An online gift brand wants a small desktop companion robot: a television-headed character with ears, feet and an animated face on a colour screen. It also plays music by Bluetooth and works as an alarm clock. Buyers are students and office workers who want company on a crowded desk. They judge it by its front photograph, so no screw or joint may show there. The body is white, with ears and feet in an accent colour.

It goes out by courier in a thin carton, and a broken or dead unit comes back at the brand's cost. People will lift it by whatever sticks out and poke its face. A repairer must be able to change the battery with ordinary tools. It should retail near $40.

The maker assembles consumer goods, with a toolroom, moulding, machining, sheet-metal, printing and cutting shops, and regular suppliers of castings, electronics, textiles and packaging.

| Target | Limit |
|---|---|
| Volume | 50,000 a year |
| Size over everything | 80 wide, 110 high, 90 mm deep |
| Mass | 180 g |
| Screen diagonal | at least 1.8 inch |
| Battery running, music and screen on, 1 W mean | 3 h |
| Charging | 5 V by USB-C, within 8 h; cable plug bodies up to 12.35 × 6.5 mm |
| Pull on an ear or foot | 50 N |
| Thumb on the screen | 50 N |
| Stands on a slope | 10° any way |
| Controls | one finger, without the robot sliding |
| Courier drop in carton | 1 m |
| Factory cost | $11 |

## Design

Positions are from the face, backward (y), and from the desk, upward (z).

## What the desk and the courier ask

Three hours at 1 W is 3 Wh. A 3.7 V, 1 Ah pouch cell holds 3.7 Wh, which leaves 0.7 Wh for losses and ageing. It measures 30 × 42 × 8 mm.

The hard loads are people: 50 N on one ear, one foot or the pane. In the carton I assume a 100 g shock, so the 19.3 g cell pushes with 0.0193 × 981 = 19 N.

## A face without motors

| Choice | Taken | Alternative, and why it loses |
|---|---|---|
| Expression | picture and sound | Driven ears add motors, gears and joints to an $11 product, and more to break in the post. The screen is needed anyway. |
| Loudspeaker | behind a rear grille | In the floor, a 36 mm unit beside the 30 mm cell needs 66 mm; the shell opens to 64.2 mm. |
| Cell | flat on the floor | Upright behind the board it takes 8 mm of the 18.9 mm between the board's plugs and the loudspeaker, and the ribbon's loop needs 14 mm. |
| Housing | deep shell, rear cover | A separate front frame puts a joint in the photograph. |
| Closing | four screws | Snap hooks need undercuts in a core that draws straight back, and are harder on a repairer. |

The price of the rear grille is that sound leaves away from the listener.

The body is 67.5 × 71.5 × 67 mm. The cover meets the shell at y 61, in the rounding of the back.

## Stacking the screen

A 2.01 inch display is bought. In front of it lies a 1.5 mm acrylic pane, taped to a 1.3 mm ledge round a 40 × 32 mm window. Treated as a simply supported plate, the pane bends 0.15 × 50 × 32² / (3000 × 1.5³) = 0.76 mm under the thumb. The gap to the glass is 2.15 mm. With a 12 mm thumb contact the stress is about 3 × 50 / (2π × 1.5²) × 2.3 = 24 MPa, against roughly 65 MPa for acrylic.

The pane is clear to its edge, so under a pale tape the white ledge would show as a border in the photograph. The tape is therefore black, and its 39.4 × 31.4 mm opening reaches 0.3 mm inside the window all round, which hides the ledge's edge too. That covers about 0.4 mm of the picture at top and bottom, and saves printing a border on the pane. Air caught between tape and pane would show, so the pressing needs a trial.

The display is taped into a carrier, which presses it 0.35 mm into a foam gasket. The main board screws to the carrier's other side, so the whole screen unit is tried on the bench before it enters the shell.

## Ears and feet that people pull

Soft silicone bends in a drop where a rigid ear would pass the blow to the roof. It takes ordinary glue badly, so both accent parts are held mechanically.

Both ears rise from one insert, which saves a fitting step. Barbed studs alone would not hold: a 3.7 mm barb over a 3.1 mm hole has a 3.2 mm² shoulder, so four of them see 50 / 12.8 = 3.9 MPa and fold. Instead an 11 × 10 mm root under each ear drops through the roof, and a plastic fork slides through both roots.

- Root beside its eye: 50 / ((11 − 4.7) × 10) = 0.8 MPa.
- Prong across the 10.3 mm roof hole: (50 × 10.3 / 8) / (4.5 × 2.8² / 6) = 11 MPa, easy for ABS.
- The roof under the insert is only 1.4 mm thick. That is the weak link and needs a pull test.

A screw will not hold in silicone, so each foot is moulded over a PA6-GF30 core. A winged spigot stops it turning, and one screw from inside holds it. Of its 4.5 mm in the core, 1.6 mm is the point, so the shear is 50 / (π × 2 × 2.9) = 2.7 MPa.

## Keys at the back of a light robot

At 135 g the robot weighs 1.32 N. Three 0.7 N switches are chosen; pressing one needs a friction coefficient of at least 0.7 / 1.32 = 0.53 at the feet and pads. Silicone soles and rubber rear pads should give that on a clean desk. The caps have 0.5 mm of free travel, so tolerances cannot hold a switch down.

The USB-C socket is sunk 0.8 mm in a 13 × 7 mm relief that admits the largest plug body. Plugging in pushes the port board off its bosses, so two of its four screws stand beside the socket.

## Pieces at 50,000 a year

Each $10,000 of tooling costs $0.20 a unit in the first year, so moulds pay, even one with four slides for the shell.

| Piece | Material | Process and what it asks |
|---|---|---|
| Main shell | ABS | injection moulded; four slides for the crowned walls, core drawn backward, walls drafted 0.6° inside |
| Rear cover, carrier, ear keeper | ABS | injection moulded in two plates; no undercuts |
| Foot core | PA6-GF30 | injection moulded; must stand the silicone's curing heat |
| Ear insert, feet, key strip | silicone | compression moulded; small barbs strip out |
| Lens | acrylic | laser-cut from hard-coated sheet; flat |
| Lens and display tapes | PET | die-cut; the lens tape is black |
| Gaskets, cell pad | foam | die-cut |
| Grille cloth | polyester fabric | die-cut |
| Main and port boards | FR4 | etched, placed and reflowed; through-hole headers soldered afterwards |

Bought: display, cell with protection and thermistor, 4 ohm 3 W loudspeaker, switches, connectors, rear pads, twelve 2 × 6 screws and four 2.9 × 22 case screws.

## Leads long enough to open the back

A six-way ribbon joins the two boards, three wires serve the cell and two the loudspeaker. All plug into the main board. The ribbon and loudspeaker lead loop in the middle of the case, so the cover can lie on the bench behind the shell. A fork on the cover grips the loudspeaker's lead.

## Order of assembly and repair

1. Screw in the feet from inside.
2. Stick in the gasket, then screw in the tested screen unit.
3. Drop in the ears and slide the keeper through from behind.
4. Tape in the lens.
5. Press down the cell pad, then the cell.
6. Build up the cover on the bench and plug in its leads, the cell last.
7. Close it, drive four screws and stick on the rear pads.

The shell's posts stop 0.1 mm short of the cover's sockets, so the screws clamp the seam and not the posts. For a new battery, the repairer undoes four screws, unplugs the cell and draws out its stretch-release pad by the tab.

## Check against the brief

| Target | Verdict |
|---|---|
| 50,000 a year | not shown: moulded and die-cut pieces suit it, but about 200 sets a working day need cavities and cycle times worked out, above all for the silicone |
| Size | met: about 72 wide over the feet, 96 high over the ears, 80 mm deep from toes to keys |
| Mass | met: 135 g estimated, against 180 g |
| Screen | met: 2.01 inch |
| Bluetooth music, alarm clock | not shown: the main board's model has only its sockets; radio module, amplifier, charger and clock must still be chosen and placed |
| 3 h running | met on paper by a new cell: 3.7 Wh for 3 Wh; aged to 80% it holds 2.96 Wh and misses, so a larger cell or a lower draw is needed if the 3 h must last; ageing to be tested |
| Charging | met on paper, with a 0.3 A charger still to be chosen: 1 Ah takes 3.3 h plus the taper; the relief clears the plug body |
| 50 N on an ear | to be tested: root and keeper hold, the 1.4 mm roof is unproven, and its bending round the root holes must be worked out first |
| 50 N on a foot | to be tested: thread stress is low, the silicone bond is unproven |
| 50 N on the screen | to be tested: in the middle the pane sees 24 MPa and stays clear of the glass, but a thumb near the edge bends the 1.3 mm ledge, whose stress and push on the display are still to be calculated |
| 10° slope | met: with the centre of mass taken at the body's mid-height, 37 mm, it shifts 37 × tan 10° = 6.5 mm; the rear pads reach y 54, so it may lie as far back as y 47, well behind mid-depth, and sideways they reach 18 mm from the centreline |
| Keys without sliding | to be tested: a dusty or polished desk may fall below 0.53, which would call for lighter switches or grippier pads |
| 1 m drop | to be tested in the carton, which isn't designed yet: holding the shock to 100 g takes at least 1000 / 100 = 10 mm of cushion travel |
| No screw or joint in front | met for screws and for the housing's seam, which lies at y 61; missed at the edges of pane and ear insert, which show as outlines, though the black tape hides the ledge behind the pane; the shell's slides leave faint tool lines. Question to the buyer: may these two outlines stay in the photograph? |
| Battery change | met: an ordinary screwdriver, with a shaft under 6 mm thick to reach 24 mm down the wells |
| $11 | not costed; still ears, one ear insert, a stock display and few screw sizes serve it, but parts, tooling and labour must be priced before release, and the $40 retail price hangs on that |

The seam has no gasket, so the robot is for dry rooms only.

design.py (build123d, millimetres) builds the pieces and their assembly, and ends with product, the parts list, where each made piece names the folder of its shop programs. Its other words: bodies: what moves as one, the first standing still; joins: how the copies of a body hold; joints: a tree, each at 0 in the pose drawn; flexible: thin and springy; followers: pushed along until they touch; cables: drawn only; order: each copy with the way it comes from, and how far; show: about six seconds of the product at work; limbs: a latch, tab or flap that bends as part of its piece; yearly: how many are made in a year; spec: the ratings, loads, sizes and flows of such a product. Part 1 of 2:

FILE: design.py
import functools
import math

from build123d import *


# Body: a cube with crowned sides, a domed face and a rounded back
WIDTH, HEIGHT, DEPTH = 67.5, 71.5, 67
BELLY = 1.5  # above the desk
FULL = (5, 6.8)  # how square the section is, above and below
NOSE = ((12.5, 10.5), (10.5, 9.5), (17, 10.5))  # rounding of the face at sides, brow and chin: reach across, length
NOSE_FULL = 2.4
NOSE_ROWS = (0.02, 0.2, 0.6, 1.3, 2.3, 3.6, 5.2, 7.3, 10)
WAIST_ROWS = (13.5, 18, 23.5, 30, 37, 44, 50, 54.5)
TAIL_R = 9
TOP_FALL = 0.4  # the top sinks only this far toward the back, so that the core can draw out
WALL = 2
DRAFT, BOSS_DRAFT, LEAD_IN = 0.6, 1.2, 0.5
SEAM_Y = 61  # the cover seats on the shell's rim, in the rounding of the back
RIM_INSETS = (1.65, 1.75 + TOP_FALL, 1.65)  # the shell's opening at sides, top and belly
LIP_H, LIP_T, LIP_PLAY = 2.3, 1.3, 0.12
GATE_PAD_W, GATE_PAD_L = 7, 1.6  # a flat for the cover's gate, on the belly

# Face
SCREEN_Z = 41
MOUTH_W, MOUTH_H, MOUTH_RISE, MOUTH_FULL = 64, 54.5, 1.7, 6.5  # the recess's slope, 1 ahead of the face
MOUTH_BLEND = 1.5
LAND_W, LAND_H, LAND_FULL = 52.4, 41.6, 8.5  # the foot of the slope
LENS_W, LENS_H, LENS_R, LENS_Y, LENS_PLAY = 50.8, 40, 6, 3.8, 0.25
WINDOW_W, WINDOW_H, WINDOW_R = 40, 32, 8
LENS_T, TAPE_T, LEDGE_T = 1.5, 0.2, 1.3
LEDGE_Y = LENS_Y + LENS_T + TAPE_T
LEDGE_BACK = LEDGE_Y + LEDGE_T

# Ears and their insert
INSERT_W, INSERT_L, INSERT_R, INSERT_Y = 51.5, 22, 3, 28
INSERT_T, INSERT_PLAY = 1, 0.1
EAR_X, EAR_Y, EAR_Z, EAR_TURN = 14.5, 27, 71.7, 24
EAR_R, EAR_H, EAR_EDGE = 9.7, 24.7, 0.7
LEAF = ((8.3, -3), (8.3, 0), (8.1, 5.5), (7.3, 11), (5.6, 16.5), (3.9, 19.8), (2, 22.1), (0, 23))  # the groove round the panel
GROOVE = 0.4
DISH_W, DISH_H, DISH_DEEP = 7.7, 22, 3.4

# Under each ear a root passes through the roof, and a prong of the keeper through its eye
ROOT_X, ROOT_Y, ROOT_W, ROOT_L, ROOT_R, ROOT_PLAY, ROOT_STRAP = 12, 31.5, 11, 10, 2, 0.15, 3
PRONG_W, PRONG_T, PRONG_BARB, PRONG_LAND, PRONG_TIP, PRONG_DRAW = 4.5, 2.8, 0.4, 3, 4, 0.2
KEEPER_BAR, KEEPER_GRIP = 5, (10, 6)

# Small barbed studs keep the insert's corners down
STUD_X, STUD_PITCH, STUD_D, STUD_PLAY = 23, 14, 3, 0.05
BARB_D, BARB_TIP_D, BARB_LAND, BARB_H = 3.7, 2, 0.4, 1.6

# Feet
ANKLE_X, ANKLE_Y, ANKLE_Z, ANKLE_D, FOOT_SPLAY = 25.7, 5, 12, 11, 6
SOLE_W, SOLE_H, SOLE_FULL, SOLE_EDGE = 17.8, 20.6, 2.4, 0.8
SOLE_AHEAD, SOLE_BELOW, SOLE_TILT = 13.3, 2.8, 22
PAD_ROWS = ((0, 0.2), (2.1, 0), (4.3, 0), (6.5, 0.5), (8.2, 2))  # depth behind the sole, inset
REAR_PAD_X, REAR_PAD_Y, REAR_PAD_D, REAR_PAD_H = 15, 51, 8, 2

# Each foot is moulded over a rigid core, which is keyed into the shell and screwed from inside
CORE_D, CORE_L, CORE_HOLLOW = 4.6, 10, 2.2
WING_SPAN, WING_T, WING_DROP = 8, 1.4, 1
FLANGE_W, FLANGE_H, FLANGE_T, FLANGE_HOLE, FLANGE_HOLE_AT = 13, 9, 1.6, 2, (4, 1.2)
SPIGOT_L, SPIGOT_PLAY, SPIGOT_FLOOR, SOCKET_WALL = 1.5, 0.1, 1.5, 1.5

# Thread-forming screws 2 x 6 and their bosses
SCREW_D, SCREW_L = 2, 6
PILOT_D, CLEAR_D, BOSS_D = 1.6, 2.4, 4.2
PILOT_L = SCREW_L + 0.5
PIN_D, PIN_HOLE = 1.8, 2

# Ribbed posts, cored down to the face, enter sockets on the cover's wells; they stop just short, so that the screws clamp the seam
CASE_SCREW_D, CASE_SCREW_L, CASE_CLEAR_D = 2.9, 22, 3.3
UPPER_POST, LOWER_POST, POST_Y, POST_D, POST_DRAFT = (21, 64), (26.5, 18), 41, 5.8, 0.5
POST_BORE, POST_STEP, POST_PILOT, POST_FLOORS = 3.6, 28, 2.4, (4.3, 6.5)
POST_RIB, POST_RIB_X, POST_PLAY, POST_DRAW = 1.1, 20, 0.15, 0.1
WELL_D, WELL_WALL, WELL_FLOOR, WELL_SOCKET, WELL_DRAFT, WELL_WEB = 6.2, 1.1, 1.5, 1.5, 1, 7.5
WELL_Y = POST_Y + POST_DRAW + WELL_FLOOR

# Display and carrier, seen from behind about the screen's middle
DISPLAY_W, DISPLAY_H, DISPLAY_T, DISPLAY_SHIFT, DISPLAY_PLAY = 46, 36, 2.2, 1.3, 0.15
GASKET_T, GASKET_SQUEEZE, GASKET_OUTLINE = 1, 0.35, (47, 39, 4)
VIEW_HOLE = (WINDOW_W + 0.6, WINDOW_H + 0.6, WINDOW_R + 0.3)  # in the gasket
LENS_TAPE_HOLE = (WINDOW_W - 0.6, WINDOW_H - 0.6, WINDOW_R - 0.3)  # the black tape hides the ledge and its edge
DISPLAY_Y = LEDGE_BACK + GASKET_T - GASKET_SQUEEZE
FLEX_W, FLEX_T, FLEX_R, FLEX_OUT = 6.5, 0.3, 1.5, 28
CARRIER_Y, CARRIER_T, CARRIER_RIM, CARRIER_RIM_H = DISPLAY_Y + DISPLAY_T + TAPE_T, 1.5, 1.2, 1.7
DISPLAY_TAPE_OUTLINE, DISPLAY_TAPE_HOLE = (44, 34, 2), (34, 24, 2)
LUG_W, LUG_RISE, LUG_EDGE = 33, 23, 2.8
CARRIER_SCREWS = ((13, LUG_RISE), (-13, -LUG_RISE))
CARRIER_PINS = ((-8, LUG_RISE), (13, -LUG_RISE))
STANDOFF = 6.2

# Main board, seen from behind
BOARD_T = 1.2
MAIN_W, MAIN_H, MAIN_R, MAIN_Y = 52, 38, 2, CARRIER_Y + STANDOFF
MAIN_SCREWS = ((-22, 15.5), (22, -15.5))
MAIN_PINS = ((22, 15.5), (-20.5, -15.5))
MAIN_SOCKETS = {"link": (11, -15, 0), "cell": (-11, -15, 0), "speaker": (-22, -6, 270), "display": (20.5, 0, 90)}
WAYS = {"link": 6, "cell": 3, "speaker": 2}
PH_PITCH, PH_END, PH_W, PH_SIDE, PH_H, PH_MATED, PH_HOLE = 2, 1.95, 4.5, 1.7, 6, 8, 0.75  # JST PH
FLEX_SLOT_Z = 0.8

# Port board and keys, seen from behind about the board's middle
PORT_W, PORT_H, PORT_R, PORT_Z = 43, 21, 1.5, 18.5
USB_AT = (0, -6)
USB_W, USB_H, USB_TALL = 8.94, 3.16, 7.5  # USB Type-C receptacle, upright
USB_LEGS, USB_LEG_HOLE, USB_PEGS, USB_PEG_HOLE = (4.8, 4.3), 0.7, 7.5, 0.7
USB_OPENING, USB_RELIEF, USB_SUNK = (9.4, 3.6), (13, 7, 0.8), 0.8  # room for a USB Type-C plug's largest overmould, 12.35 x 6.5
PORT_FACE = DEPTH - USB_SUNK - USB_TALL
SPINE_V, SPINE_W = -0.8, 4
PORT_PINS = ((-8.8, SPINE_V), (8.8, SPINE_V))
PORT_LINK = (0, -0.5)
KEY_PITCH, KEY_V, KEY_D, KEY_PLAY, KEY_PROUD = 11, 6, 6, 0.4, 1.3
KEYS = [(k * KEY_PITCH, KEY_V) for k in (-1, 0, 1)]
PORT_SCREWS = [(side * u, v) for u, v in ((12.5, -6.5), (18.5, KEY_V)) for side in (-1, 1)]  # a pair beside the socket, a pair beside the keys
KEY_WEB, KEY_NECK, KEY_FLANGE, KEY_GAP, PILLAR_SQUEEZE = 0.9, 3, 8.2, 0.5, 0.4
SWITCH_W, SWITCH_H, SWITCH_BODY, SWITCH_BUTTON, SWITCH_TRAVEL = 6, 4.3, 3.5, 3.5, 0.25

# Loudspeaker behind its grille
SPEAKER_Z, SPEAKER_D, SPEAKER_OPEN, SPEAKER_EARS = 47.5, 36, 30, 43
SPEAKER_SHEET, SPEAKER_RIM, SPEAKER_TRAY, MAGNET_D, MAGNET_T, POLE_T = 0.6, 1, 6.5, 22, 4.5, 1.8
TAG_X, TAG_OUT = 3, 14.5
SEAT_H, SEAT_D, SEAT_WALL, SEAT_PLAY = 3.3, 32.6, 1.1, 0.15
SEAL_T, SEAL_SQUEEZE = 2, 0.65
GUSSET_W, GUSSET_T = 9, 1.1
SPEAKER_Y = DEPTH - WALL - SEAT_H - SEAL_T + SEAL_SQUEEZE - SPEAKER_RIM - SPEAKER_SHEET
GRILLE_R, GRILLE_PITCH, GRILLE_HOLE = 13.5, 3.3, 2.1
CLOTH_D, CLOTH_T = 30, 0.3

# The cell is laid on foam tape in an open tray, with room above it to swell
CELL_W, CELL_L, CELL_T, CELL_BOARD, CELL_Y = 30, 42, 8, 4, 12
CELL_PAD_W, CELL_PAD_L, CELL_PAD_T, CELL_PAD_R, CELL_TAB_W, CELL_TAB_L = 25, 34, 1, 2, 9, 9
CELL_PAD_Y = CELL_Y + (CELL_L - CELL_BOARD) / 2
BAY_PLAY, BAY_RIB, BAY_END, BAY_TOP = 0.4, 1.2, 46, 9
STOP_W, STOP_X, STOP_FOOT, FRONT_STOP_Z, REAR_STOP_Z = 24, 7, 4, 9, 7  # a broad shelf on two legs at each end

# Leads and their service loops
WIRE_D, LOOP_R, LOOP_X, LOOP_TOP = 1, 4.5, 10, 58
FORK_X, FORK_Z, FORK_Y, FORK_W, FORK_T, FORK_SLOT = 17.5, 33, 51, 4.5, 1.2, 4  # on the cover; it grips the loudspeaker's lead

TAPER = math.tan(math.radians(DRAFT))
POSTS = [(side * x, z) for x, z in (UPPER_POST, LOWER_POST) for side in (-1, 1)]
STUDS = [(u * STUD_X, INSERT_Y + v * STUD_PITCH / 2) for u in (-1, 1) for v in (-1, 1)]
ROOTS = [(side * ROOT_X, ROOT_Y) for side in (-1, 1)]
SPEAKER_SCREWS = [(u * SPEAKER_EARS / 2, 0) for u in (-1, 1)]
UP = (Align.CENTER, Align.CENTER, Align.MIN)
DOWN = (Align.CENTER, Align.CENTER, Align.MAX)


def from_front(y, z=0):
    """A plane across the body that looks forward."""
    return Plane((0, y, z), x_dir=(1, 0, 0), z_dir=(0, -1, 0))


def from_behind(y, z=0):
    """A plane across the body that looks backward."""
    return Plane((0, y, z), x_dir=(-1, 0, 0), z_dir=(0, 1, 0))


def foot_place(side):
    return Pos(side * ANKLE_X, ANKLE_Y, ANKLE_Z) * Rot(0, 0, side * FOOT_SPLAY)


def ear_place(side):
    return Pos(side * EAR_X, EAR_Y, EAR_Z) * Rot(0, 0, side * EAR_TURN)


def squircle(width, height, full):
    """A rounded square with crowned sides; full is one number, or two for above and below."""
    turns = [math.radians(a) for a in (0, 12, 23, 32, 39, 45, 51, 58, 67, 78, 90)]
    with BuildSketch() as outline:
        with BuildLine():
            for way, power in zip((1, -1), full if isinstance(full, tuple) else (full, full)):
                reach = [(math.cos(t) ** power + math.sin(t) ** power) ** (-1 / power) for t in turns]
                Spline([(r * math.cos(t), way * r * math.sin(t)) for r, t in zip(reach, turns)], tangents=[(0, way), (-1, 0)])
            mirror(about=Plane.YZ)
        make_face()
    return outline.sketch.transform_geometry(Matrix([[width / 2, 0, 0, 0], [0, height / 2, 0, 0], [0, 0, 1, 0]]))


def body_section(y, side, top, belly):
    """The body's outline at y, drawn in by so much at the sides, the top and the belly."""
    return from_front(y, BELLY + (HEIGHT + belly - top) / 2) * squircle(WIDTH - 2 * side, HEIGHT - top - belly, FULL)


def nose_inset(y, reach, length):
    return reach * (1 - (1 - max(1 - y / length, 0) ** NOSE_FULL) ** (1 / NOSE_FULL))


def tail_section(angle, radius):
    """A section of the back's rounding; a smaller radius lies inside the wall."""
    inset = TAIL_R - radius * math.cos(math.radians(angle))
    return body_section(DEPTH - TAIL_R + radius * math.sin(math.radians(angle)), inset, inset + TOP_FALL, inset)


def room_insets(y):
    """The inside of the shell, which opens toward the back by the draft."""
    opening = (SEAM_Y - y) * TAPER + max(NOSE_ROWS[-1] + WALL - y, 0) * 3 * TAPER
    return [rim + opening + nose_inset(y - WALL, reach - WALL / 2, length - WALL / 2) for rim, (reach, length) in zip(RIM_INSETS, NOSE)]


def roof_height(x, y):
    side, top, belly = room_insets(y)
    half = (HEIGHT - top - belly) / 2
    return BELLY + belly + half * (1 + (1 - (abs(x) / (WIDTH / 2 - side)) ** FULL[0]) ** (1 / FULL[0]))


def floor_height(y):
    return BELLY + room_insets(y)[2]


def on_floor(y):
    """The shell's floor, which falls toward the back by the draft."""
    return Pos(0, y, floor_height(y)) * Rot(-DRAFT, 0, 0)


def under_roof():
    """The middle of the ear keeper, which lies against the roof."""
    return Pos(0, ROOT_Y, roof_height(ROOT_X + PRONG_W / 2 + PRONG_BARB, ROOT_Y) - PRONG_T / 2) * Rot(DRAFT, 0, 0)


def about(middle, width):
    return middle - width / 2, middle + width / 2


def rib(x, z, tip, root, draft=DRAFT):
    """A drafted rib along the body, between its limits in x and z at the tip."""
    grow = abs(root - tip) * math.tan(math.radians(draft))
    with BuildPart() as blade:
        for y, more in ((tip, 0), (root, grow)):
            with BuildSketch(from_front(y)), Locations((sum(x) / 2, sum(z) / 2)):
                Rectangle(abs(x[1] - x[0]) + 2 * more, z[1] - z[0] + 2 * more)
        loft(ruled=True)
    return blade.part


def drafted(d, length, mode=Mode.ADD, draft=DRAFT):
    """A round post of diameter d at its tip, which thickens along +z; a negative draft narrows it."""
    return Cone(d / 2, d / 2 + length * math.tan(math.radians(draft)), length, align=UP, mode=mode)


def pilot(depth, mode=Mode.SUBTRACT):
    """A cored hole for a thread-forming screw, from its mouth along +z."""
    return drafted(PILOT_D + 0.1, depth, mode, -DRAFT - 0.2)


@functools.cache
def skin():
    """The whole body as one solid."""
    sections = []
    for y in NOSE_ROWS + WAIST_ROWS:
        side, top, belly = (nose_inset(y, *rounding) for rounding in NOSE)
        sections.append(body_section(y, side, top + TOP_FALL * (y / (DEPTH - TAIL_R)) ** 3, belly))
    with BuildPart() as body:
        loft(sections + [tail_section(angle, TAIL_R) for angle in range(0, 91, 15)])
    return body.part


def under_insert(sunk=INSERT_T):
    """All that lies under the floor of the ear insert's pocket."""
    with BuildPart() as under:
        loft([body_section(y, 0, sunk + fall, 0) for y, fall in ((0, 0), (DEPTH, TOP_FALL / 4))], ruled=True)
    return under.part


def spigot_outline(play=0, lean=0):
    """A boss with two wings below its axis, so that a foot goes in one way up; lean widens it for the splay."""
    with BuildSketch() as outline:
        if lean:
            SlotCenterToCenter(lean, CORE_D + 2 * play)
        else:
            Circle(CORE_D / 2 + play)
        with Locations((0, -WING_DROP)):
            RectangleRounded(WING_SPAN + 2 * play + lean, WING_T + 2 * play, 0.3)
    return outline.sketch


def foot_recess(side):
    """The keyed recess and the screw's hole in the floor of a foot's socket; both run along the mould's pull."""
    lean = SPIGOT_L * math.tan(math.radians(FOOT_SPLAY))
    floor = foot_place(side) * from_front(SPIGOT_L).location
    hole = (foot_place(side) * Pos(0, SPIGOT_L + SPIGOT_FLOOR / 2)).position
    with BuildPart() as recess:
        extrude(floor * Pos(side * lean / 2, 0) * spigot_outline(SPIGOT_PLAY, lean), amount=SPIGOT_L + 1, dir=(0, -1, 0))
        with Locations(from_front(hole.Y)), Locations((hole.X, hole.Z)):
            Cylinder(CLEAR_D / 2, SPIGOT_FLOOR + 1)
    return recess.part


@functools.cache
def shell_body():
    """The shell before it is hollowed: recess, lens seat, window and the pockets for ears, feet and pads."""
    with BuildPart() as pocket:
        with BuildSketch(Plane((0, INSERT_Y, BELLY + HEIGHT - 6))):
            RectangleRounded(INSERT_W + 2 * INSERT_PLAY, INSERT_L + 2 * INSERT_PLAY, INSERT_R + INSERT_PLAY)
        extrude(amount=8)
        add(under_insert(), mode=Mode.SUBTRACT)
    with BuildPart() as socket:
        with Locations(from_front(0)):
            drafted(ANKLE_D + 0.2, ANKLE_Y + 2, draft=FOOT_SPLAY + 1)
    with BuildPart() as body:
        add(skin())
        split(bisect_by=from_front(SEAM_Y))
        loft([from_front(-1, SCREEN_Z + MOUTH_RISE) * squircle(MOUTH_W, MOUTH_H, MOUTH_FULL),
              from_front(LENS_Y, SCREEN_Z) * squircle(LAND_W, LAND_H, LAND_FULL)], mode=Mode.SUBTRACT)
        fillet(body.edges().sort_by(Axis.Y)[0], MOUTH_BLEND)
        with BuildSketch(from_front(LEDGE_Y, SCREEN_Z)):
            RectangleRounded(LENS_W + 2 * LENS_PLAY, LENS_H + 2 * LENS_PLAY, LENS_R + LENS_PLAY)
        extrude(amount=LEDGE_Y, mode=Mode.SUBTRACT)
        with BuildSketch(from_front(LEDGE_BACK + 1, SCREEN_Z)):
            RectangleRounded(WINDOW_W, WINDOW_H, WINDOW_R)
        extrude(amount=LEDGE_BACK, mode=Mode.SUBTRACT)
        add(pocket.part, mode=Mode.SUBTRACT)
        with Locations(*[(x, y, roof_height(x, y) - 1.5) for x, y in STUDS]):
            Cylinder(STUD_D / 2 + STUD_PLAY, 6, align=UP, mode=Mode.SUBTRACT)
        with BuildSketch(Plane.XY.offset(roof_height(ROOT_X, ROOT_Y) - 1)), Locations(*ROOTS):
            RectangleRounded(ROOT_W + 2 * ROOT_PLAY, ROOT_L + 2 * ROOT_PLAY, ROOT_R + ROOT_PLAY)
        extrude(amount=5, mode=Mode.SUBTRACT)
        for side in (-1, 1):
            add(foot_place(side) * socket.part, mode=Mode.SUBTRACT)
            add(foot_recess(side), mode=Mode.SUBTRACT)
        with Locations(*[(u * REAR_PAD_X, REAR_PAD_Y, REAR_PAD_H) for u in (-1, 1)]):
            Cylinder(REAR_PAD_D / 2 + 0.2, REAR_PAD_H, align=DOWN, mode=Mode.SUBTRACT)
    return body.part


@functools.cache
def shell_room():
    """The hollow of the shell, round its bosses, pins and ribs."""
    with BuildPart() as cup:
        with Locations(from_front(SOCKET_WALL)):
            drafted(ANKLE_D + 2 * SOCKET_WALL, ANKLE_Y + SOCKET_WALL, draft=FOOT_SPLAY + 1)
        with Locations(from_front(SPIGOT_L + SPIGOT_FLOOR)):
            drafted(WING_SPAN + 2 * SOCKET_WALL, SPIGOT_L + SPIGOT_FLOOR, draft=FOOT_SPLAY + 1)
    with BuildPart() as room:
        loft([body_section(y + WALL, *room_insets(y + WALL)) for y in NOSE_ROWS])
        loft([body_section(y, *room_insets(y)) for y in (NOSE_ROWS[-1] + WALL, SEAM_Y + 1)], ruled=True)
        loft([from_front(WALL - 1, SCREEN_Z + MOUTH_RISE) * squircle(MOUTH_W + 1.4, MOUTH_H + 1.4, MOUTH_FULL),
              from_front(LEDGE_BACK, SCREEN_Z) * squircle(LAND_W + 1.6, LAND_H + 1.6, LAND_FULL)], mode=Mode.SUBTRACT)
        for side in (-1, 1):
            add(foot_place(side) * cup.part, mode=Mode.SUBTRACT)
        # posts for the cover's screws, tied to roof and side walls; their bores step down to the pilots
        for side in (-1, 1):
            for x, z in ((about(side * POST_RIB_X, POST_RIB), (UPPER_POST[1], BELLY + HEIGHT)), ((side * LOWER_POST[0], side * WIDTH / 2), about(LOWER_POST[1], POST_RIB))):
                add(rib(x, z, POST_Y - WELL_SOCKET - 1, 0, POST_DRAFT), mode=Mode.SUBTRACT)
        with Locations(from_front(POST_Y)), Locations(*POSTS):
            drafted(POST_D, POST_Y, Mode.SUBTRACT, POST_DRAFT)
            drafted(POST_BORE, POST_Y - POST_STEP, draft=-POST_DRAFT)
        for (x, z), floor in zip((UPPER_POST, LOWER_POST), POST_FLOORS):
            with Locations(from_front(POST_STEP)), Locations((-x, z), (x, z)):
                Cone(CASE_CLEAR_D / 2, POST_PILOT / 2 - 0.1, LEAD_IN, align=UP)
                drafted(POST_PILOT, POST_STEP - floor, draft=-POST_DRAFT)
        # bosses and pins for the carrier
        with Locations(from_front(CARRIER_Y, SCREEN_Z)), Locations(*[(-u, v) for u, v in CARRIER_SCREWS]):
            drafted(BOSS_D, CARRIER_Y, Mode.SUBTRACT)
        with Locations(from_front(CARRIER_Y, SCREEN_Z)), Locations(*[(-u, v) for u, v in CARRIER_PINS]):
            drafted(PIN_D + 1, CARRIER_Y, Mode.SUBTRACT)
        with Locations(from_behind(CARRIER_Y, SCREEN_Z)), Locations(*CARRIER_PINS):
            Cone(PIN_D / 2, PIN_D / 2 - 0.2, CARRIER_T + 0.5, align=UP, mode=Mode.SUBTRACT)
        # the cell's tray: two low rails and a stop
        rail = CELL_W / 2 + BAY_PLAY + (BAY_END - CELL_Y) * TAPER
        for side in (-1, 1):
            add(rib((side * rail, side * (rail + BAY_RIB)), (0, BAY_TOP), BAY_END, 0), mode=Mode.SUBTRACT)
            add(rib(about(side * STOP_X, BAY_RIB), (0, FRONT_STOP_Z), CELL_Y - BAY_PLAY, 0), mode=Mode.SUBTRACT)
        add(rib(about(0, STOP_W), about(FRONT_STOP_Z, BAY_RIB), CELL_Y - BAY_PLAY, 0), mode=Mode.SUBTRACT)
        with Locations(from_front(CARRIER_Y, SCREEN_Z)), Locations(*[(-u, v) for u, v in CARRIER_SCREWS]):
            pilot(SCREW_L - CARRIER_T + 0.6, Mode.ADD)
    return room.part


def make_main_shell():
    with BuildPart() as shell:
        add(shell_body())
        add(shell_room(), mode=Mode.SUBTRACT)
    return shell.part


def grille_holes():
    rows = range(-6, 7)
    spots = [((i + j % 2 / 2) * GRILLE_PITCH, j * GRILLE_PITCH * math.sqrt(3) / 2) for i in rows for j in rows]
    return [spot for spot in spots if math.hypot(*spot) < GRILLE_R]


def make_rear_cover():
    """The back with its lip, screw wells, grille, loudspeaker seat, key holes and port."""
    rim, inside, mouth = SEAM_Y, DEPTH - WALL, POST_Y - WELL_SOCKET
    lip = lambda y, more: body_section(y, *(inset + LIP_PLAY + more for inset in RIM_INSETS))
    with BuildPart() as cover:
        add(skin())
        split(bisect_by=from_behind(rim))
        with Locations((0, rim, cover.part.bounding_box().min.Z - 0.05)):
            Box(GATE_PAD_W, GATE_PAD_L, WALL / 2, align=(Align.CENTER, Align.MIN, Align.MIN))
        loft([lip(rim - LIP_H, 0.25), lip(rim - LIP_H + 0.6, 0.03), lip(rim, 0)], ruled=True)
        loft([lip(rim - LIP_H - 1, LIP_T - 0.05), lip(rim + 1.4, LIP_T)], ruled=True, mode=Mode.SUBTRACT)
        loft([tail_section(angle, TAIL_R - WALL) for angle in range(36, 91, 9)], mode=Mode.SUBTRACT)
        # wells whose sockets slip over the shell's posts, and the cell's stop
        with BuildPart():
            with Locations(from_behind(mouth)), Locations(*POSTS):
                drafted(WELL_D + 2 * WELL_WALL, DEPTH - mouth, draft=WELL_DRAFT)
            for side in (-1, 1):  # webs join them to the lip
                add(rib((side * (UPPER_POST[0] - WELL_WEB / 2), side * WIDTH / 2), (UPPER_POST[1] + WELL_WALL, BELLY + HEIGHT), rim - LIP_H + 0.3, DEPTH))
                add(rib((side * LOWER_POST[0], side * WIDTH / 2), about(LOWER_POST[1], WELL_WEB), rim - LIP_H + 0.3, DEPTH))
            for x in (-STOP_X, STOP_X):
                add(rib(about(x, BAY_RIB), (STOP_FOOT, REAR_STOP_Z), CELL_Y + CELL_L + BAY_PLAY, DEPTH))
            add(rib(about(0, STOP_W), about(REAR_STOP_Z, BAY_RIB), CELL_Y + CELL_L + BAY_PLAY, DEPTH))
            loft([lip(0, 0.5), lip(rim, 0.5), tail_section(45, TAIL_R - 1), tail_section(65, TAIL_R - 1), tail_section(85, TAIL_R - 1)], ruled=True, mode=Mode.INTERSECT)
        with Locations(from_behind(mouth)), Locations(*POSTS):
            Cone(POST_D / 2 + POST_PLAY + LEAD_IN, POST_D / 2 + POST_PLAY, LEAD_IN, align=UP, mode=Mode.SUBTRACT)
            Cylinder(POST_D / 2 + POST_PLAY, WELL_SOCKET + POST_DRAW, align=UP, mode=Mode.SUBTRACT)
            Cylinder(CASE_CLEAR_D / 2, WELL_Y - mouth, align=UP, mode=Mode.SUBTRACT)
        with Locations(from_behind(WELL_Y)), Locations(*POSTS):
            drafted(WELL_D, DEPTH - WELL_Y, Mode.SUBTRACT, WELL_DRAFT)
        # the fork for the loudspeaker's lead
        add(rib(about(FORK_X, FORK_T), about(FORK_Z, FORK_W), FORK_Y, inside + 0.5))
        add(rib(about(FORK_X, 2 * FORK_T), about(FORK_Z, WIRE_D), FORK_Y + FORK_SLOT, FORK_Y), mode=Mode.SUBTRACT)
        # loudspeaker seat, bosses and grille
        with Locations(from_behind(inside - SEAT_H, SPEAKER_Z)):
            drafted(SEAT_D + SEAT_WALL, SEAT_H + 0.5, draft=BOSS_DRAFT)
            drafted(SEAT_D - SEAT_WALL, SEAT_H, Mode.SUBTRACT, -BOSS_DRAFT)
        with Locations(from_behind(SPEAKER_Y, SPEAKER_Z)), PolarLocations((SPEAKER_D + PIN_D) / 2 + SEAT_PLAY, 4, start_angle=45):
            drafted(PIN_D - 0.1, inside - SPEAKER_Y + 0.5)
        for x, _ in SPEAKER_SCREWS:  # gussets across each boss, and a tie to the seat
            add(rib(about(x, GUSSET_T), about(SPEAKER_Z, GUSSET_W), SPEAKER_Y + SPEAKER_SHEET + 1, inside + 0.5))
            add(rib((math.copysign(SEAT_D / 2, x), x), about(SPEAKER_Z, GUSSET_T), inside - SEAT_H + 1.2, inside + 0.5))
        with Locations(from_behind(SPEAKER_Y + SPEAKER_SHEET, SPEAKER_Z)), Locations(*SPEAKER_SCREWS):
            drafted(BOSS_D, inside - SPEAKER_Y, draft=BOSS_DRAFT)
            pilot(SCREW_L - SPEAKER_SHEET + 0.7)
        with BuildSketch(from_behind(inside, SPEAKER_Z)):
            with Locations(*grille_holes()):
                Circle(GRILLE_HOLE / 2)
        extrude(amount=WALL, mode=Mode.SUBTRACT)
        # bosses and pins for the port board
        with Locations(from_behind(PORT_FACE, PORT_Z)), Locations(*PORT_SCREWS):
            drafted(BOSS_D, inside - PORT_FACE + 0.5, draft=BOSS_DRAFT)
            pilot(inside - PORT_FACE + 0.4)
        with Locations(from_behind(PORT_FACE - BOARD_T, PORT_Z)), Locations(*PORT_PINS):
            drafted(PIN_D - 0.1, inside - PORT_FACE + BOARD_T)
        with BuildSketch(from_behind(inside - 1, PORT_Z)):
            with Locations(*KEYS):
                Circle(KEY_D / 2 + KEY_PLAY)
            with Locations(USB_AT):
                SlotOverall(*USB_OPENING)
        extrude(amount=WALL + 1, mode=Mode.SUBTRACT)
        with BuildSketch(from_behind(DEPTH - USB_SUNK, PORT_Z)):
            with Locations(USB_AT):
                RectangleRounded(*USB_RELIEF)
        extrude(amount=USB_SUNK + 1, mode=Mode.SUBTRACT)
    return cover.part


def leaf_outline(grow):
    points = [(x * (1 + grow / LEAF[0][0]), z * (1 + grow / LEAF[-1][1])) for x, z in LEAF]
    with BuildSketch() as leaf:
        with BuildLine():
            Spline(points, tangents=[(0, 1), (-1, 0)])
            Line(points[0], (0, points[0][1]))
            mirror(about=Plane.YZ)
        make_face()
    return leaf.sketch


def ear():
    """One ear, facing -y: half an egg with a rounded rim, a groove and a dished panel."""
    ahead = (DISH_W ** 2 - DISH_DEEP ** 2) / (2 * DISH_DEEP)
    dish_r = ahead + DISH_DEEP
    with BuildPart() as one:
        with BuildSketch(Plane.XZ):
            Ellipse(EAR_R, EAR_H)
            with Locations((0, LEAF[0][1] + 0.5)):
                Rectangle(2 * EAR_R, 2 * EAR_H, align=Align.MIN, mode=Mode.INTERSECT)
        revolve(axis=Axis.Z, revolution_arc=180)
        fillet(one.faces().filter_by(Plane.XZ).edges().filter_by(GeomType.LINE, reverse=True), EAR_EDGE)
        with BuildSketch(Plane.XZ):
            add(leaf_outline(GROOVE / 2))
            add(leaf_outline(-GROOVE / 2), mode=Mode.SUBTRACT)
        extrude(amount=-GROOVE, mode=Mode.SUBTRACT)
        with BuildSketch(Plane.XZ.offset(ahead)):
            Ellipse(dish_r, DISH_H * dish_r / DISH_W)
            Rectangle(2 * dish_r, 4 * EAR_H, align=(Align.MIN, Align.CENTER), mode=Mode.INTERSECT)
        revolve(axis=Axis((0, -ahead, 0), (0, 0, 1)), mode=Mode.SUBTRACT)
    return one.part


def barb():
    """A stud's head, from its shoulder downward; its tip is smaller than the hole."""
    with BuildPart() as head:
        Cylinder(BARB_D / 2, BARB_LAND, align=DOWN)
        with Locations((0, 0, -BARB_LAND)):
            Cone(BARB_TIP_D / 2, BARB_D / 2, BARB_H - BARB_LAND, align=DOWN)
    return head.part


def make_ear_insert():
    with BuildPart() as insert:
        with BuildSketch(Plane((0, INSERT_Y, BELLY + HEIGHT - 6))):
            RectangleRounded(INSERT_W, INSERT_L, INSERT_R)
        extrude(amount=8)
        add(skin(), mode=Mode.INTERSECT)
        with Locations(ear_place(-1), ear_place(1)):
            add(ear())
        add(under_insert(), mode=Mode.SUBTRACT)
        # the roots with their eyes
        foot_of_root = under_roof().position.Z - PRONG_T / 2 - ROOT_STRAP
        with BuildSketch(Plane.XY.offset(foot_of_root)), Locations(*ROOTS):
            RectangleRounded(ROOT_W, ROOT_L, ROOT_R)
        extrude(amount=BELLY + HEIGHT - INSERT_T * 0.7 - foot_of_root)
        chamfer(insert.faces().filter_by(Plane.XY).group_by(Axis.Z)[0].edges(), LEAD_IN)
        for x, _ in ROOTS:
            add(eye(x, 2 * ROOT_L), mode=Mode.SUBTRACT)
        # the corner studs, whose heads follow the roof's crown
        for x, y in STUDS:
            crown = math.degrees(math.atan2(roof_height(x - STUD_D / 2, y) - roof_height(x + STUD_D / 2, y), STUD_D))
            shoulder = Pos(x, y, roof_height(x, y) - 3 * STUD_PLAY) * Rot(0, crown, 0)
            add(shoulder * barb())
            with BuildSketch(Plane(shoulder)):
                Ellipse(STUD_D / 2 / math.cos(math.radians(crown)), STUD_D / 2)
            extrude(amount=WALL + 0.4, dir=(0, 0, 1))
    return insert.part


def eye(x, length):
    """The hole through a root; it lies a little high, so that the prong draws the ear down."""
    with BuildPart() as hole:
        with BuildSketch(from_behind(ROOT_Y - ROOT_L / 2 - 1, under_roof().position.Z + PRONG_DRAW)), Locations((-x, 0)):
            RectangleRounded(PRONG_W + 0.2, PRONG_T, 0.5)
        extrude(amount=length)
    return hole.part


def make_ear_keeper():
    """A fork with two barbed prongs and a tab to grip, the same either way up."""
    side, shoulder, heel = PRONG_W / 2, -ROOT_L / 2, ROOT_L / 2 + 0.5
    tip = shoulder - PRONG_LAND - PRONG_TIP
    with BuildPart() as keeper:
        with BuildSketch() as plan:
            with Locations(*[(x, 0) for x, _ in ROOTS]):
                half = [(side, heel), (side, shoulder), (side + PRONG_BARB, shoulder), (side + PRONG_BARB, shoulder - 1), (side - 1, tip)]
                Polygon(*[(-u, v) for u, v in half], *half[::-1], align=None)
            with Locations((0, heel)):
                Rectangle(2 * ROOT_X + PRONG_W, KEEPER_BAR, align=(Align.CENTER, Align.MIN))
                Rectangle(KEEPER_GRIP[0], KEEPER_BAR + KEEPER_GRIP[1], align=(Align.CENTER, Align.MIN))
            fillet([corner for corner in plan.vertices() if corner.Y > heel + 0.1 or (corner.Y > heel - 0.1 and abs(corner.X) < ROOT_X)], 0.8)
        extrude(amount=PRONG_T / 2, both=True)
        with BuildSketch(Plane.YZ):
            Polygon((tip, -PRONG_T / 4), (tip + PRONG_TIP, -PRONG_T / 2), (DEPTH, -PRONG_T / 2), (DEPTH, PRONG_T / 2), (tip + PRONG_TIP, PRONG_T / 2), (tip, PRONG_T / 4), align=None)
        extrude(amount=WIDTH / 2, both=True, mode=Mode.INTERSECT)
    return keeper.part


def sole_plane():
    tilt = math.radians(SOLE_TILT)
    return Plane((0, -SOLE_AHEAD, -SOLE_BELOW), x_dir=(1, 0, 0), z_dir=(0, -math.cos(tilt), -math.sin(tilt)))


def foot_shape():
    """A pad on a short ankle; the origin is the ankle's seat in the shell."""
    with BuildPart() as foot:
        loft([sole_plane().offset(-depth) * squircle(SOLE_W - 2 * inset, SOLE_H - 2 * inset, SOLE_FULL) for depth, inset in PAD_ROWS])
        fillet(foot.faces().sort_by(Axis(sole_plane().origin, sole_plane().z_dir))[-1].edges(), SOLE_EDGE)
        with Locations(from_front(0)):
            Cylinder(ANKLE_D / 2, SOLE_AHEAD - 4.5, align=UP)
        chamfer(foot.faces().sort_by(Axis.Y)[-1].edges(), LEAD_IN)
    return foot.part


def core_shape():
    """The foot's core without its pilot hole: the silicone closes round the flange and through its holes."""
    with BuildPart() as core:
        with BuildSketch(from_front(SPIGOT_L)):
            add(spigot_outline())
        extrude(amount=SPIGOT_L + CORE_L - FLANGE_T, taper=-POST_DRAFT)
        chamfer(core.faces().sort_by(Axis.Y)[-1].edges(), 0.25)
        with BuildSketch(from_front(FLANGE_T - CORE_L)):
            SlotOverall(FLANGE_W, FLANGE_H)
            with Locations(*[(side * FLANGE_HOLE_AT[0], FLANGE_HOLE_AT[1]) for side in (-1, 1)]):
                Circle(FLANGE_HOLE / 2, mode=Mode.SUBTRACT)
        extrude(amount=FLANGE_T)
        with Locations(from_behind(-CORE_L)):
            drafted(CORE_HOLLOW, CORE_L + SPIGOT_L - PILOT_L - WING_T, Mode.SUBTRACT, -BOSS_DRAFT)
    return core.part


def make_foot_core():
    """A winged boss on a flange."""
    with BuildPart() as core:
        add(core_shape())
        with Locations(from_front(SPIGOT_L)):
            pilot(PILOT_L)
    return core.part


def make_foot():
    with BuildPart() as foot:
        add(foot_shape())
        add(core_shape(), mode=Mode.SUBTRACT)
    return foot.part


def lens_outline():
    with BuildSketch() as outline:
        RectangleRounded(LENS_W, LENS_H, LENS_R)
    return outline.sketch


def make_lens():
    with BuildPart() as lens:
        extrude(lens_outline(), amount=LENS_T)
    return lens.part


def make_lens_tape():
    with BuildPart() as tape:
        with BuildSketch():
            add(lens_outline())
            RectangleRounded(*LENS_TAPE_HOLE, mode=Mode.SUBTRACT)
        extrude(amount=TAPE_T)
    return tape.part


def make_display_gasket():
    with BuildPart() as gasket:
        with BuildSketch():
            RectangleRounded(*GASKET_OUTLINE)
            RectangleRounded(*VIEW_HOLE, mode=Mode.SUBTRACT)
        extrude(amount=GASKET_T)
    return gasket.part


def make_display():
    """The glass looks toward -z; the origin is the middle of its active area."""
    with BuildPart() as display:
        with BuildSketch():
            with Locations((DISPLAY_SHIFT, 0)):
                RectangleRounded(DISPLAY_W, DISPLAY_H, 2)
        extrude(amount=DISPLAY_T)
    return display.part


def make_display_tape():
    """It holds the display's back to the carrier."""
    with BuildPart() as tape:
        with BuildSketch():
            RectangleRounded(*DISPLAY_TAPE_OUTLINE)
            RectangleRounded(*DISPLAY_TAPE_HOLE, mode=Mode.SUBTRACT)
        extrude(amount=TAPE_T)
    return tape.part


def make_display_tail():
    """The flexible tail, folded round the carrier and the board into its socket."""
    low, high = DISPLAY_T / 2, MAIN_Y + BOARD_T + FLEX_SLOT_Z - DISPLAY_Y
    with BuildPart() as tail:
        with BuildSketch(Plane.XZ):
            with BuildLine():
                FilletPolyline((DISPLAY_SHIFT + DISPLAY_W / 2, low), (FLEX_OUT, low), (FLEX_OUT, high), (MAIN_SOCKETS["display"][0] + 1, high), radius=FLEX_R)
            trace(line_width=FLEX_T)
        extrude(amount=FLEX_W / 2, both=True)
    return tail.part


def make_carrier():
    """A tray for the display on -z, with lugs for the shell and standoffs for the main board on +z."""
    pocket_w, pocket_h = DISPLAY_W + 2 * DISPLAY_PLAY, DISPLAY_H + 2 * DISPLAY_PLAY
    with BuildPart() as carrier:
        with BuildSketch() as plate:
            with Locations((DISPLAY_SHIFT / 2, 0)):
                Rectangle(pocket_w + 2 * CARRIER_RIM + DISPLAY_SHIFT, pocket_h + 2 * CARRIER_RIM)
            Rectangle(LUG_W, 2 * (LUG_RISE + LUG_EDGE))
            Rectangle(26, 18, mode=Mode.SUBTRACT)
            fillet(plate.vertices(), 2)
            with Locations(*CARRIER_SCREWS):
                Circle(CLEAR_D / 2, mode=Mode.SUBTRACT)
            with Locations(CARRIER_PINS[0]):
                Circle(PIN_HOLE / 2, mode=Mode.SUBTRACT)
            with Locations(CARRIER_PINS[1]):
                SlotOverall(PIN_HOLE + 0.6, PIN_HOLE, rotation=math.degrees(math.atan2(-2 * LUG_RISE, CARRIER_PINS[1][0] - CARRIER_PINS[0][0])), mode=Mode.SUBTRACT)
        extrude(amount=CARRIER_T)
        with BuildSketch():
            with Locations((DISPLAY_SHIFT, 0)):
                RectangleRounded(pocket_w + 2 * CARRIER_RIM, pocket_h + 2 * CARRIER_RIM, 2)
                RectangleRounded(pocket_w, pocket_h, 0.8, mode=Mode.SUBTRACT)
            with Locations((DISPLAY_SHIFT + pocket_w / 2, 0)):
                Rectangle(4, FLEX_W + 2, mode=Mode.SUBTRACT)  # the tail's notch
        extrude(amount=-CARRIER_RIM_H)
        with BuildSketch(Plane((DISPLAY_SHIFT, 0, -CARRIER_RIM_H))):  # the pocket's lead-in
            RectangleRounded(pocket_w + 0.6, pocket_h + 0.6, 1.1)
        extrude(amount=CARRIER_RIM_H / 2, taper=30, mode=Mode.SUBTRACT)
        with Locations(Plane((0, 0, STANDOFF), x_dir=(1, 0, 0), z_dir=(0, 0, -1))):
            with Locations(*[(u, -v) for u, v in MAIN_SCREWS]):
                drafted(BOSS_D, STANDOFF - CARRIER_T)
                pilot(STANDOFF)
            with Locations(*[(u, -v) for u, v in MAIN_PINS]):
                drafted(PIN_D + 1, STANDOFF - CARRIER_T)
        roots = carrier.edges().filter_by(GeomType.CIRCLE).filter_by_position(Axis.Z, CARRIER_T - 0.1, CARRIER_T + 0.1)
        fillet([edge for edge in roots if edge.is_closed and edge.radius > CLEAR_D / 2 + 0.1], 0.5)
        with Locations(*[(u, v, STANDOFF) for u, v in MAIN_PINS]):
            Cone(PIN_D / 2, PIN_D / 2 - 0.2, BOARD_T + 0.6, align=UP)
    return carrier.part


def ph_pins(ways):
    return [((k - (ways - 1) / 2) * PH_PITCH, 0) for k in range(ways)]


def socket_place(name):
    u, v, turn = MAIN_SOCKETS[name]
    return Pos(u, v) * Rot(0, 0, turn)


def make_main_board():
    with BuildPart() as board:
        with BuildSketch():
            RectangleRounded(MAIN_W, MAIN_H, MAIN_R)
            with Locations(*MAIN_SCREWS):
                Circle(CLEAR_D / 2, mode=Mode.SUBTRACT)
            with Locations(*MAIN_PINS):
                Circle(PIN_HOLE / 2, mode=Mode.SUBTRACT)
            for name, ways in WAYS.items():
                with Locations(socket_place(name)), Locations(*ph_pins(ways)):
                    Circle(PH_HOLE / 2, mode=Mode.SUBTRACT)
        extrude(amount=BOARD_T)
    return board.part


def make_port_board():
    with BuildPart() as board:
        with BuildSketch():
            RectangleRounded(PORT_W, PORT_H, PORT_R)
            with Locations(*PORT_SCREWS):
                Circle(CLEAR_D / 2, mode=Mode.SUBTRACT)
            with Locations(*PORT_PINS):
                Circle(PIN_HOLE / 2, mode=Mode.SUBTRACT)
            with Locations(PORT_LINK), Locations(*ph_pins(WAYS["link"])):
                Circle(PH_HOLE / 2, mode=Mode.SUBTRACT)
            with Locations(USB_AT), GridLocations(*USB_LEGS, 2, 2):
                Circle(USB_LEG_HOLE / 2, mode=Mode.SUBTRACT)
            with Locations(USB_AT), GridLocations(USB_PEGS, 0, 2, 1):
                Circle(USB_PEG_HOLE / 2, mode=Mode.SUBTRACT)
        extrude(amount=BOARD_T)
    return board.part


def make_key_strip():
    """Three caps on tongues along one spine; z = 0 lies on the inside of the cover."""
    room = DEPTH - WALL - PORT_FACE
    with BuildPart() as strip:
        with BuildSketch():
            with Locations((0, SPINE_V)):
                RectangleRounded(2 * KEY_PITCH + KEY_NECK + 3, SPINE_W, 1)
            with Locations(*KEYS):
                Circle(KEY_FLANGE / 2)
                Rectangle(KEY_NECK, KEY_V - SPINE_V, align=(Align.CENTER, Align.MAX))
        extrude(amount=-KEY_WEB)
        with Locations(*KEYS):
            Cylinder(KEY_D / 2, WALL + KEY_PROUD, align=UP)
            Cylinder(SWITCH_BUTTON / 2 - 0.3, room - SWITCH_H - KEY_GAP, align=DOWN)
        fillet(strip.edges().group_by(Axis.Z)[-1], 0.6)
        with Locations(*PORT_PINS):  # pillars that the port board presses
            Cylinder(SPINE_W / 2 - 0.2, room + PILLAR_SQUEEZE, align=DOWN)
            Cylinder(PIN_D / 2, room + PILLAR_SQUEEZE, align=DOWN, mode=Mode.SUBTRACT)
    return strip.part


def make_switch():
    side = SWITCH_W / 2
    with BuildPart() as body:
        Box(SWITCH_W, SWITCH_W, SWITCH_BODY, align=UP)
        with Locations((0, 0, SWITCH_BODY)):
            Cylinder(SWITCH_BUTTON / 2 + 0.1, 1.3, align=DOWN, mode=Mode.SUBTRACT)
        with GridLocations(2 * side + 1.5, 4.5, 2, 2):
            Box(1.5, 0.7, 0.3, align=UP)
    return body.part


def make_switch_button():
    with BuildPart() as button:
        with Locations((0, 0, SWITCH_H)):
            Cylinder(SWITCH_BUTTON / 2, SWITCH_H - SWITCH_BODY + 1.3 - SWITCH_TRAVEL, align=DOWN)
        chamfer(button.edges().group_by(Axis.Z)[-1], 0.15)
    return button.part


def make_usb_socket():
    with BuildPart() as socket:
        with BuildSketch():
            SlotOverall(USB_W, USB_H)
        extrude(amount=USB_TALL)
        with BuildSketch(Plane.XY.offset(USB_TALL)):
            SlotOverall(8.34, 2.56)  # the mouth of USB Type-C
        extrude(amount=-6.2, mode=Mode.SUBTRACT)
        Box(6.69, 0.7, USB_TALL - 1.75, align=UP)  # the tongue
        with GridLocations(USB_LEGS[0], USB_LEGS[1] - 0.4, 2, 2):
            Box(1, 0.9, 0.3, align=UP)
        with GridLocations(*USB_LEGS, 2, 2):
            Cylinder(0.25, BOARD_T, align=DOWN)
        with GridLocations(USB_PEGS, 0, 2, 1):
            Cylinder(0.25, 0.7, align=DOWN)
    return socket.part


def ph_socket(ways):
    """An upright JST PH header with its keyway; the origin lies amid the pins on the board."""
    length, middle = (ways - 1) * PH_PITCH + 2 * PH_END, PH_SIDE - PH_W / 2
    with BuildPart() as socket:
        with Locations((0, middle)):
            Box(length, PH_W, PH_H, align=UP)
        with Locations((0, middle, PH_H)):
            Box(length - 1, PH_W - 1, PH_H - 1.5, align=DOWN, mode=Mode.SUBTRACT)
        with Locations((0, PH_SIDE, PH_H)):
            Box(length - 4.5, 2, PH_H - 2.5, align=DOWN, mode=Mode.SUBTRACT)
        with Locations(*ph_pins(ways)):
            Box(0.5, 0.5, 3.4, align=DOWN)
    return socket.part


def ph_plug(ways):
    """The JST PH housing as it sits in its header."""
    length, middle = (ways - 1) * PH_PITCH + 2 * PH_END, PH_SIDE - PH_W / 2
    with BuildPart() as plug:
        with Locations((0, middle, PH_MATED)):
            Box(length - 0.98, PH_W - 0.98, PH_MATED - 1.5, align=DOWN)
            Box(length, PH_W - 0.6, 1, align=DOWN)
        with Locations((0, PH_SIDE - 0.3, PH_MATED)):
            Box(length - 4.8, 0.6, PH_MATED - 3, align=DOWN)  # the key
    return plug.part


def make_link_socket():
    return ph_socket(WAYS["link"])


def make_link_plug():
    return ph_plug(WAYS["link"])


def make_cell_socket():
    return ph_socket(WAYS["cell"])


def make_cell_plug():
    return ph_plug(WAYS["cell"])


def make_speaker_socket():
    return ph_socket(WAYS["speaker"])


def make_speaker_plug():
    return ph_plug(WAYS["speaker"])


def make_display_socket():
    """A flip-lock socket for a 12-way tail of 0.5 pitch, which enters from -y."""
    with BuildPart() as socket:
        with Locations((0, -1.6)):
            Box(9.1, 5.6, 2, align=UP)
        with Locations((0, -1, FLEX_SLOT_Z)):
            Box(FLEX_W, 4, FLEX_T, align=(Align.CENTER, Align.MAX, Align.CENTER), mode=Mode.SUBTRACT)
        with Locations((0, 1.7)), GridLocations(0.5, 0, 12, 1):
            Box(0.2, 1, 0.2, align=UP)
    return socket.part


def make_speaker_frame():
    """The pressed basket with two ears and the pole plates; the flange's back lies on z = 0 and the sound goes to +z."""
    mouth, floor = SPEAKER_OPEN / 2, MAGNET_D / 2 + 1.5
    with BuildPart() as frame:
        with BuildSketch():
            Circle(SPEAKER_D / 2)
            SlotCenterToCenter(SPEAKER_EARS, 5.5)
            Circle(mouth, mode=Mode.SUBTRACT)
            with Locations(*SPEAKER_SCREWS):
                Circle(CLEAR_D / 2, mode=Mode.SUBTRACT)
        extrude(amount=SPEAKER_SHEET)
        with BuildSketch(Plane.XZ):
            Polygon((0, -SPEAKER_TRAY), (floor, -SPEAKER_TRAY), (mouth + SPEAKER_SHEET, 0), (mouth, 0),
                    (floor - 0.4, SPEAKER_SHEET - SPEAKER_TRAY), (0, SPEAKER_SHEET - SPEAKER_TRAY), align=None)
        revolve(axis=Axis.Z)
        with Locations((0, 0, -SPEAKER_TRAY / 2)), PolarLocations((mouth + floor) / 2, 4, start_angle=45):
            Box(8, 11, SPEAKER_TRAY / 2, mode=Mode.SUBTRACT)
        with Locations((0, 0, -SPEAKER_TRAY), (0, 0, -SPEAKER_TRAY - POLE_T - MAGNET_T)):
            Cylinder(MAGNET_D / 2 - 0.8, POLE_T, align=DOWN)
        with Locations((0, 0, -SPEAKER_TRAY)):
            Cylinder(4, 2 * POLE_T + MAGNET_T, align=DOWN)
    return frame.part


def make_speaker_magnet():
    with BuildPart() as magnet:
        with Locations((0, 0, -SPEAKER_TRAY - POLE_T)):
            Cylinder(MAGNET_D / 2, MAGNET_T, align=DOWN)
            Cylinder(5.5, MAGNET_T, align=DOWN, mode=Mode.SUBTRACT)
        chamfer(magnet.edges().filter_by(GeomType.CIRCLE), 0.4)
    return magnet.part


def make_speaker_cone():
    """Dust cap, cone, roll and the card ring on the rim."""
    mouth, paper = SPEAKER_OPEN / 2, 0.3
    with BuildPart() as cone:
        with BuildSketch(Plane.XZ):
            with BuildLine():
                for z in (SPEAKER_SHEET, SPEAKER_SHEET + paper):
                    Line((mouth + 1, z), (mouth - 0.3, z))
                    ThreePointArc((mouth - 0.3, z), (mouth - 1.8, z + 1), (mouth - 3.3, z))
                    Line((mouth - 3.3, z), (5, z - 4))
                    ThreePointArc((5, z - 4), (2.5, z - 2.7), (0, z - 2.3))
                Line((mouth + 1, SPEAKER_SHEET), (mouth + 1, SPEAKER_SHEET + paper))
                Line((0, SPEAKER_SHEET - 2.3), (0, SPEAKER_SHEET + paper - 2.3))
            make_face()
        revolve(axis=Axis.Z)
        with BuildSketch(Plane.XY.offset(SPEAKER_SHEET)):
            Circle(SPEAKER_D / 2)
            Circle(mouth, mode=Mode.SUBTRACT)
        extrude(amount=SPEAKER_RIM)
    return cone.part


def make_speaker_terminals():
    with BuildPart() as terminals:
        with Locations((0, 0.8 - MAGNET_D / 2, -SPEAKER_TRAY)):
            Box(10, 3, 0.8, align=(Align.CENTER, Align.MAX, Align.MAX))
        with Locations(*[(u * TAG_X, 1 - TAG_OUT, -SPEAKER_TRAY - 0.8) for u in (-1, 1)]):
            Box(2.4, 4.5, 0.4, align=DOWN)
    return terminals.part


def make_speaker_gasket():
    with BuildPart() as gasket:
        with BuildSketch():
            Circle(SPEAKER_D / 2)
            Circle(SPEAKER_OPEN / 2, mode=Mode.SUBTRACT)
        extrude(amount=SEAL_T)
    return gasket.part


def make_grille_cloth():
    with BuildPart() as cloth:
        Cylinder(CLOTH_D / 2, CLOTH_T, align=UP)
    return cloth.part

def make_cell():
    """The pouch lies on z = 0 from y = 0; its protection board is taped to the far end."""
    with BuildPart() as cell:
        Box(CELL_W, CELL_L - CELL_BOARD, CELL_T, align=(Align.CENTER, Align.MIN, Align.MIN))
        fillet(cell.edges().filter_by(Axis.Y), 2.4)
        chamfer(cell.faces().sort_by(Axis.Y)[0].edges(), 0.4)
        with Locations((0, CELL_L - CELL_BOARD / 2, CELL_T / 2)):
            Box(CELL_W - 2, CELL_BOARD, CELL_T - 1.6)
        chamfer(cell.faces().sort_by(Axis.Y)[-1].edges(), 0.4)
    return cell.part


def cell_pad_corners():
    """The pad, and the dry tab by which it is stretched and drawn out from under an old cell."""
    half = [(CELL_PAD_W / 2, -CELL_PAD_L / 2), (CELL_PAD_W / 2, CELL_PAD_L / 2), (CELL_TAB_W / 2, CELL_PAD_L / 2), (CELL_TAB_W / 2, CELL_PAD_L / 2 + CELL_TAB_L)]
    return half + [(-x, y) for x, y in half[::-1]]


def make_cell_pad():
    with BuildPart() as pad:
        with BuildSketch() as outline:
            Polygon(*cell_pad_corners(), align=None)
            fillet(outline.vertices(), CELL_PAD_R)
        extrude(amount=CELL_PAD_T)
    return pad.part


def make_rear_pad():
    with BuildPart() as pad:
        Cone(REAR_PAD_D / 2 - 0.65, REAR_PAD_D / 2, REAR_PAD_H, align=DOWN)
    return pad.part


def tapping_screw(d, length):
    """A pan-head screw for plastics, with a cross recess."""
    head, high = 1.9 * d / 2, 0.83 * d
    with BuildPart() as screw:
        with BuildSketch(Plane.XZ):
            Polygon((0, -length), (0.1 * d, -length), (d / 2, 0.8 * d - length), (d / 2, 0), (head, 0), (head, 0.48 * d), (0.63 * d, high), (0, high), align=None)
        revolve(axis=Axis.Z)
        with Locations((0, 0, high)), PolarLocations(0, 2, angular_range=180):
            Box(d, 0.22 * d, 0.45 * d, align=DOWN, mode=Mode.SUBTRACT)
    return screw.part


def make_screw():
    return tapping_screw(SCREW_D, SCREW_L)


def make_case_screw():
    return tapping_screw(CASE_SCREW_D, CASE_SCREW_L)


# Where the inner pieces sit
ON_DISPLAY = from_behind(DISPLAY_Y, SCREEN_Z).location
ON_CARRIER = from_behind(CARRIER_Y, SCREEN_Z).location
ON_MAIN = from_behind(MAIN_Y + BOARD_T, SCREEN_Z).location
ON_PORT = from_behind(PORT_FACE, PORT_Z).location
ON_KEYS = from_behind(DEPTH - WALL, PORT_Z).location
ON_SPEAKER = from_behind(SPEAKER_Y, SPEAKER_Z).location
ON_CELL = on_floor(CELL_Y) * Pos(0, 0, CELL_PAD_T)
ON_SOCKET = {name: ON_MAIN * socket_place(name) for name in MAIN_SOCKETS}
ON_PORT_LINK = ON_PORT * Pos(*PORT_LINK, -BOARD_T) * Rot(0, 180, 0)
TURNED = Rot(0, 180, 0)

if __name__ == "__main__":
    foot, screw, switch, button, pad = make_foot(), make_screw(), make_switch(), make_switch_button(), make_rear_pad()
    foot_core, case_screw, link_socket, link_plug = make_foot_core(), make_case_screw(), make_link_socket(), make_link_plug()
    assembly = Compound(children=[
        make_main_shell(),  # Main shell-1
        make_rear_cover(),  # Rear cover-1
        make_ear_insert(),  # Ear insert-1
        under_roof() * make_ear_keeper(),  # Ear keeper-1
        *[foot_place(side) * foot for side in (-1, 1)],  # Foot
        *[foot_place(side) * foot_core for side in (-1, 1)],  # Foot core
        from_behind(LENS_Y, SCREEN_Z).location * make_lens(),  # Lens-1
        from_behind(LENS_Y + LENS_T, SCREEN_Z).location * make_lens_tape(),  # Lens tape-1
        from_behind(LEDGE_BACK, SCREEN_Z).location * make_display_gasket(),  # Display gasket-1
        ON_DISPLAY * make_display(),  # Display-1
        ON_DISPLAY * make_display_tail(),  # Display tail-1
        ON_DISPLAY * Pos(DISPLAY_SHIFT, 0, DISPLAY_T) * make_display_tape(),  # Display tape-1
        ON_CARRIER * make_carrier(),  # Carrier-1
        ON_MAIN * Pos(0, 0, -BOARD_T) * make_main_board(),  # Main board-1
        ON_SOCKET["display"] * make_display_socket(),  # Display socket-1
        *[place * link_socket for place in (ON_SOCKET["link"], ON_PORT_LINK)],  # Link socket
        *[place * link_plug for place in (ON_SOCKET["link"], ON_PORT_LINK)],  # Link plug
        ON_SOCKET["cell"] * make_cell_socket(),  # Cell socket-1
        ON_SOCKET["cell"] * make_cell_plug(),  # Cell plug-1
        ON_SOCKET["speaker"] * make_speaker_socket(),  # Speaker socket-1
        ON_SOCKET["speaker"] * make_speaker_plug(),  # Speaker plug-1
        on_floor(CELL_PAD_Y) * make_cell_pad(),  # Cell pad-1
        ON_CELL * make_cell(),  # Cell-1
        from_front(DEPTH - WALL, SPEAKER_Z).location * make_grille_cloth(),  # Grille cloth-1
        ON_SPEAKER * Pos(0, 0, SPEAKER_SHEET + SPEAKER_RIM) * make_speaker_gasket(),  # Speaker gasket-1
        ON_SPEAKER * make_speaker_frame(),  # Speaker frame-1
        ON_SPEAKER * make_speaker_magnet(),  # Speaker magnet-1
        ON_SPEAKER * make_speaker_cone(),  # Speaker cone-1
        ON_SPEAKER * make_speaker_terminals(),  # Speaker terminals-1
        ON_KEYS * make_key_strip(),  # Key strip-1
        ON_PORT * Pos(0, 0, -BOARD_T) * make_port_board(),  # Port board-1
        ON_PORT * Pos(*USB_AT) * make_usb_socket(),  # USB-C socket-1
        *[ON_PORT * Pos(*key) * switch for key in KEYS],  # Switch
        *[ON_PORT * Pos(*key) * button for key in KEYS],  # Switch button
        *[ON_MAIN * Pos(u, v) * screw for u, v in MAIN_SCREWS],  # Screw
        *[ON_CARRIER * Pos(u, v, CARRIER_T) * screw for u, v in CARRIER_SCREWS],  # Screw
        *[ON_SPEAKER * Pos(u, v) * TURNED * screw for u, v in SPEAKER_SCREWS],  # Screw
        *[ON_PORT * Pos(u, v, -BOARD_T) * TURNED * screw for u, v in PORT_SCREWS],  # Screw
        *[foot_place(side) * from_behind(SPIGOT_L + SPIGOT_FLOOR).location * screw for side in (-1, 1)],  # Screw
        *[from_behind(WELL_Y).location * Pos(u, v) * case_screw for u, v in POSTS],  # Case screw
        *[Pos(side * REAR_PAD_X, REAR_PAD_Y, REAR_PAD_H) * pad for side in (-1, 1)],  # Rear pad
    ])


def spot(place, *at):
    return list((place * Pos(*at)).position)


def wire(colour, *way):
    """A lead of 26 AWG through points, each with its direction."""
    return {"d": WIRE_D, "finish": f"{colour} plastic", "through": [["body", list(at), list(heading)] for at, heading in way]}


def plug_end(place, ways, k):
    return spot(place, ph_pins(ways)[k][0], PH_SIDE - PH_W / 2, PH_MATED)
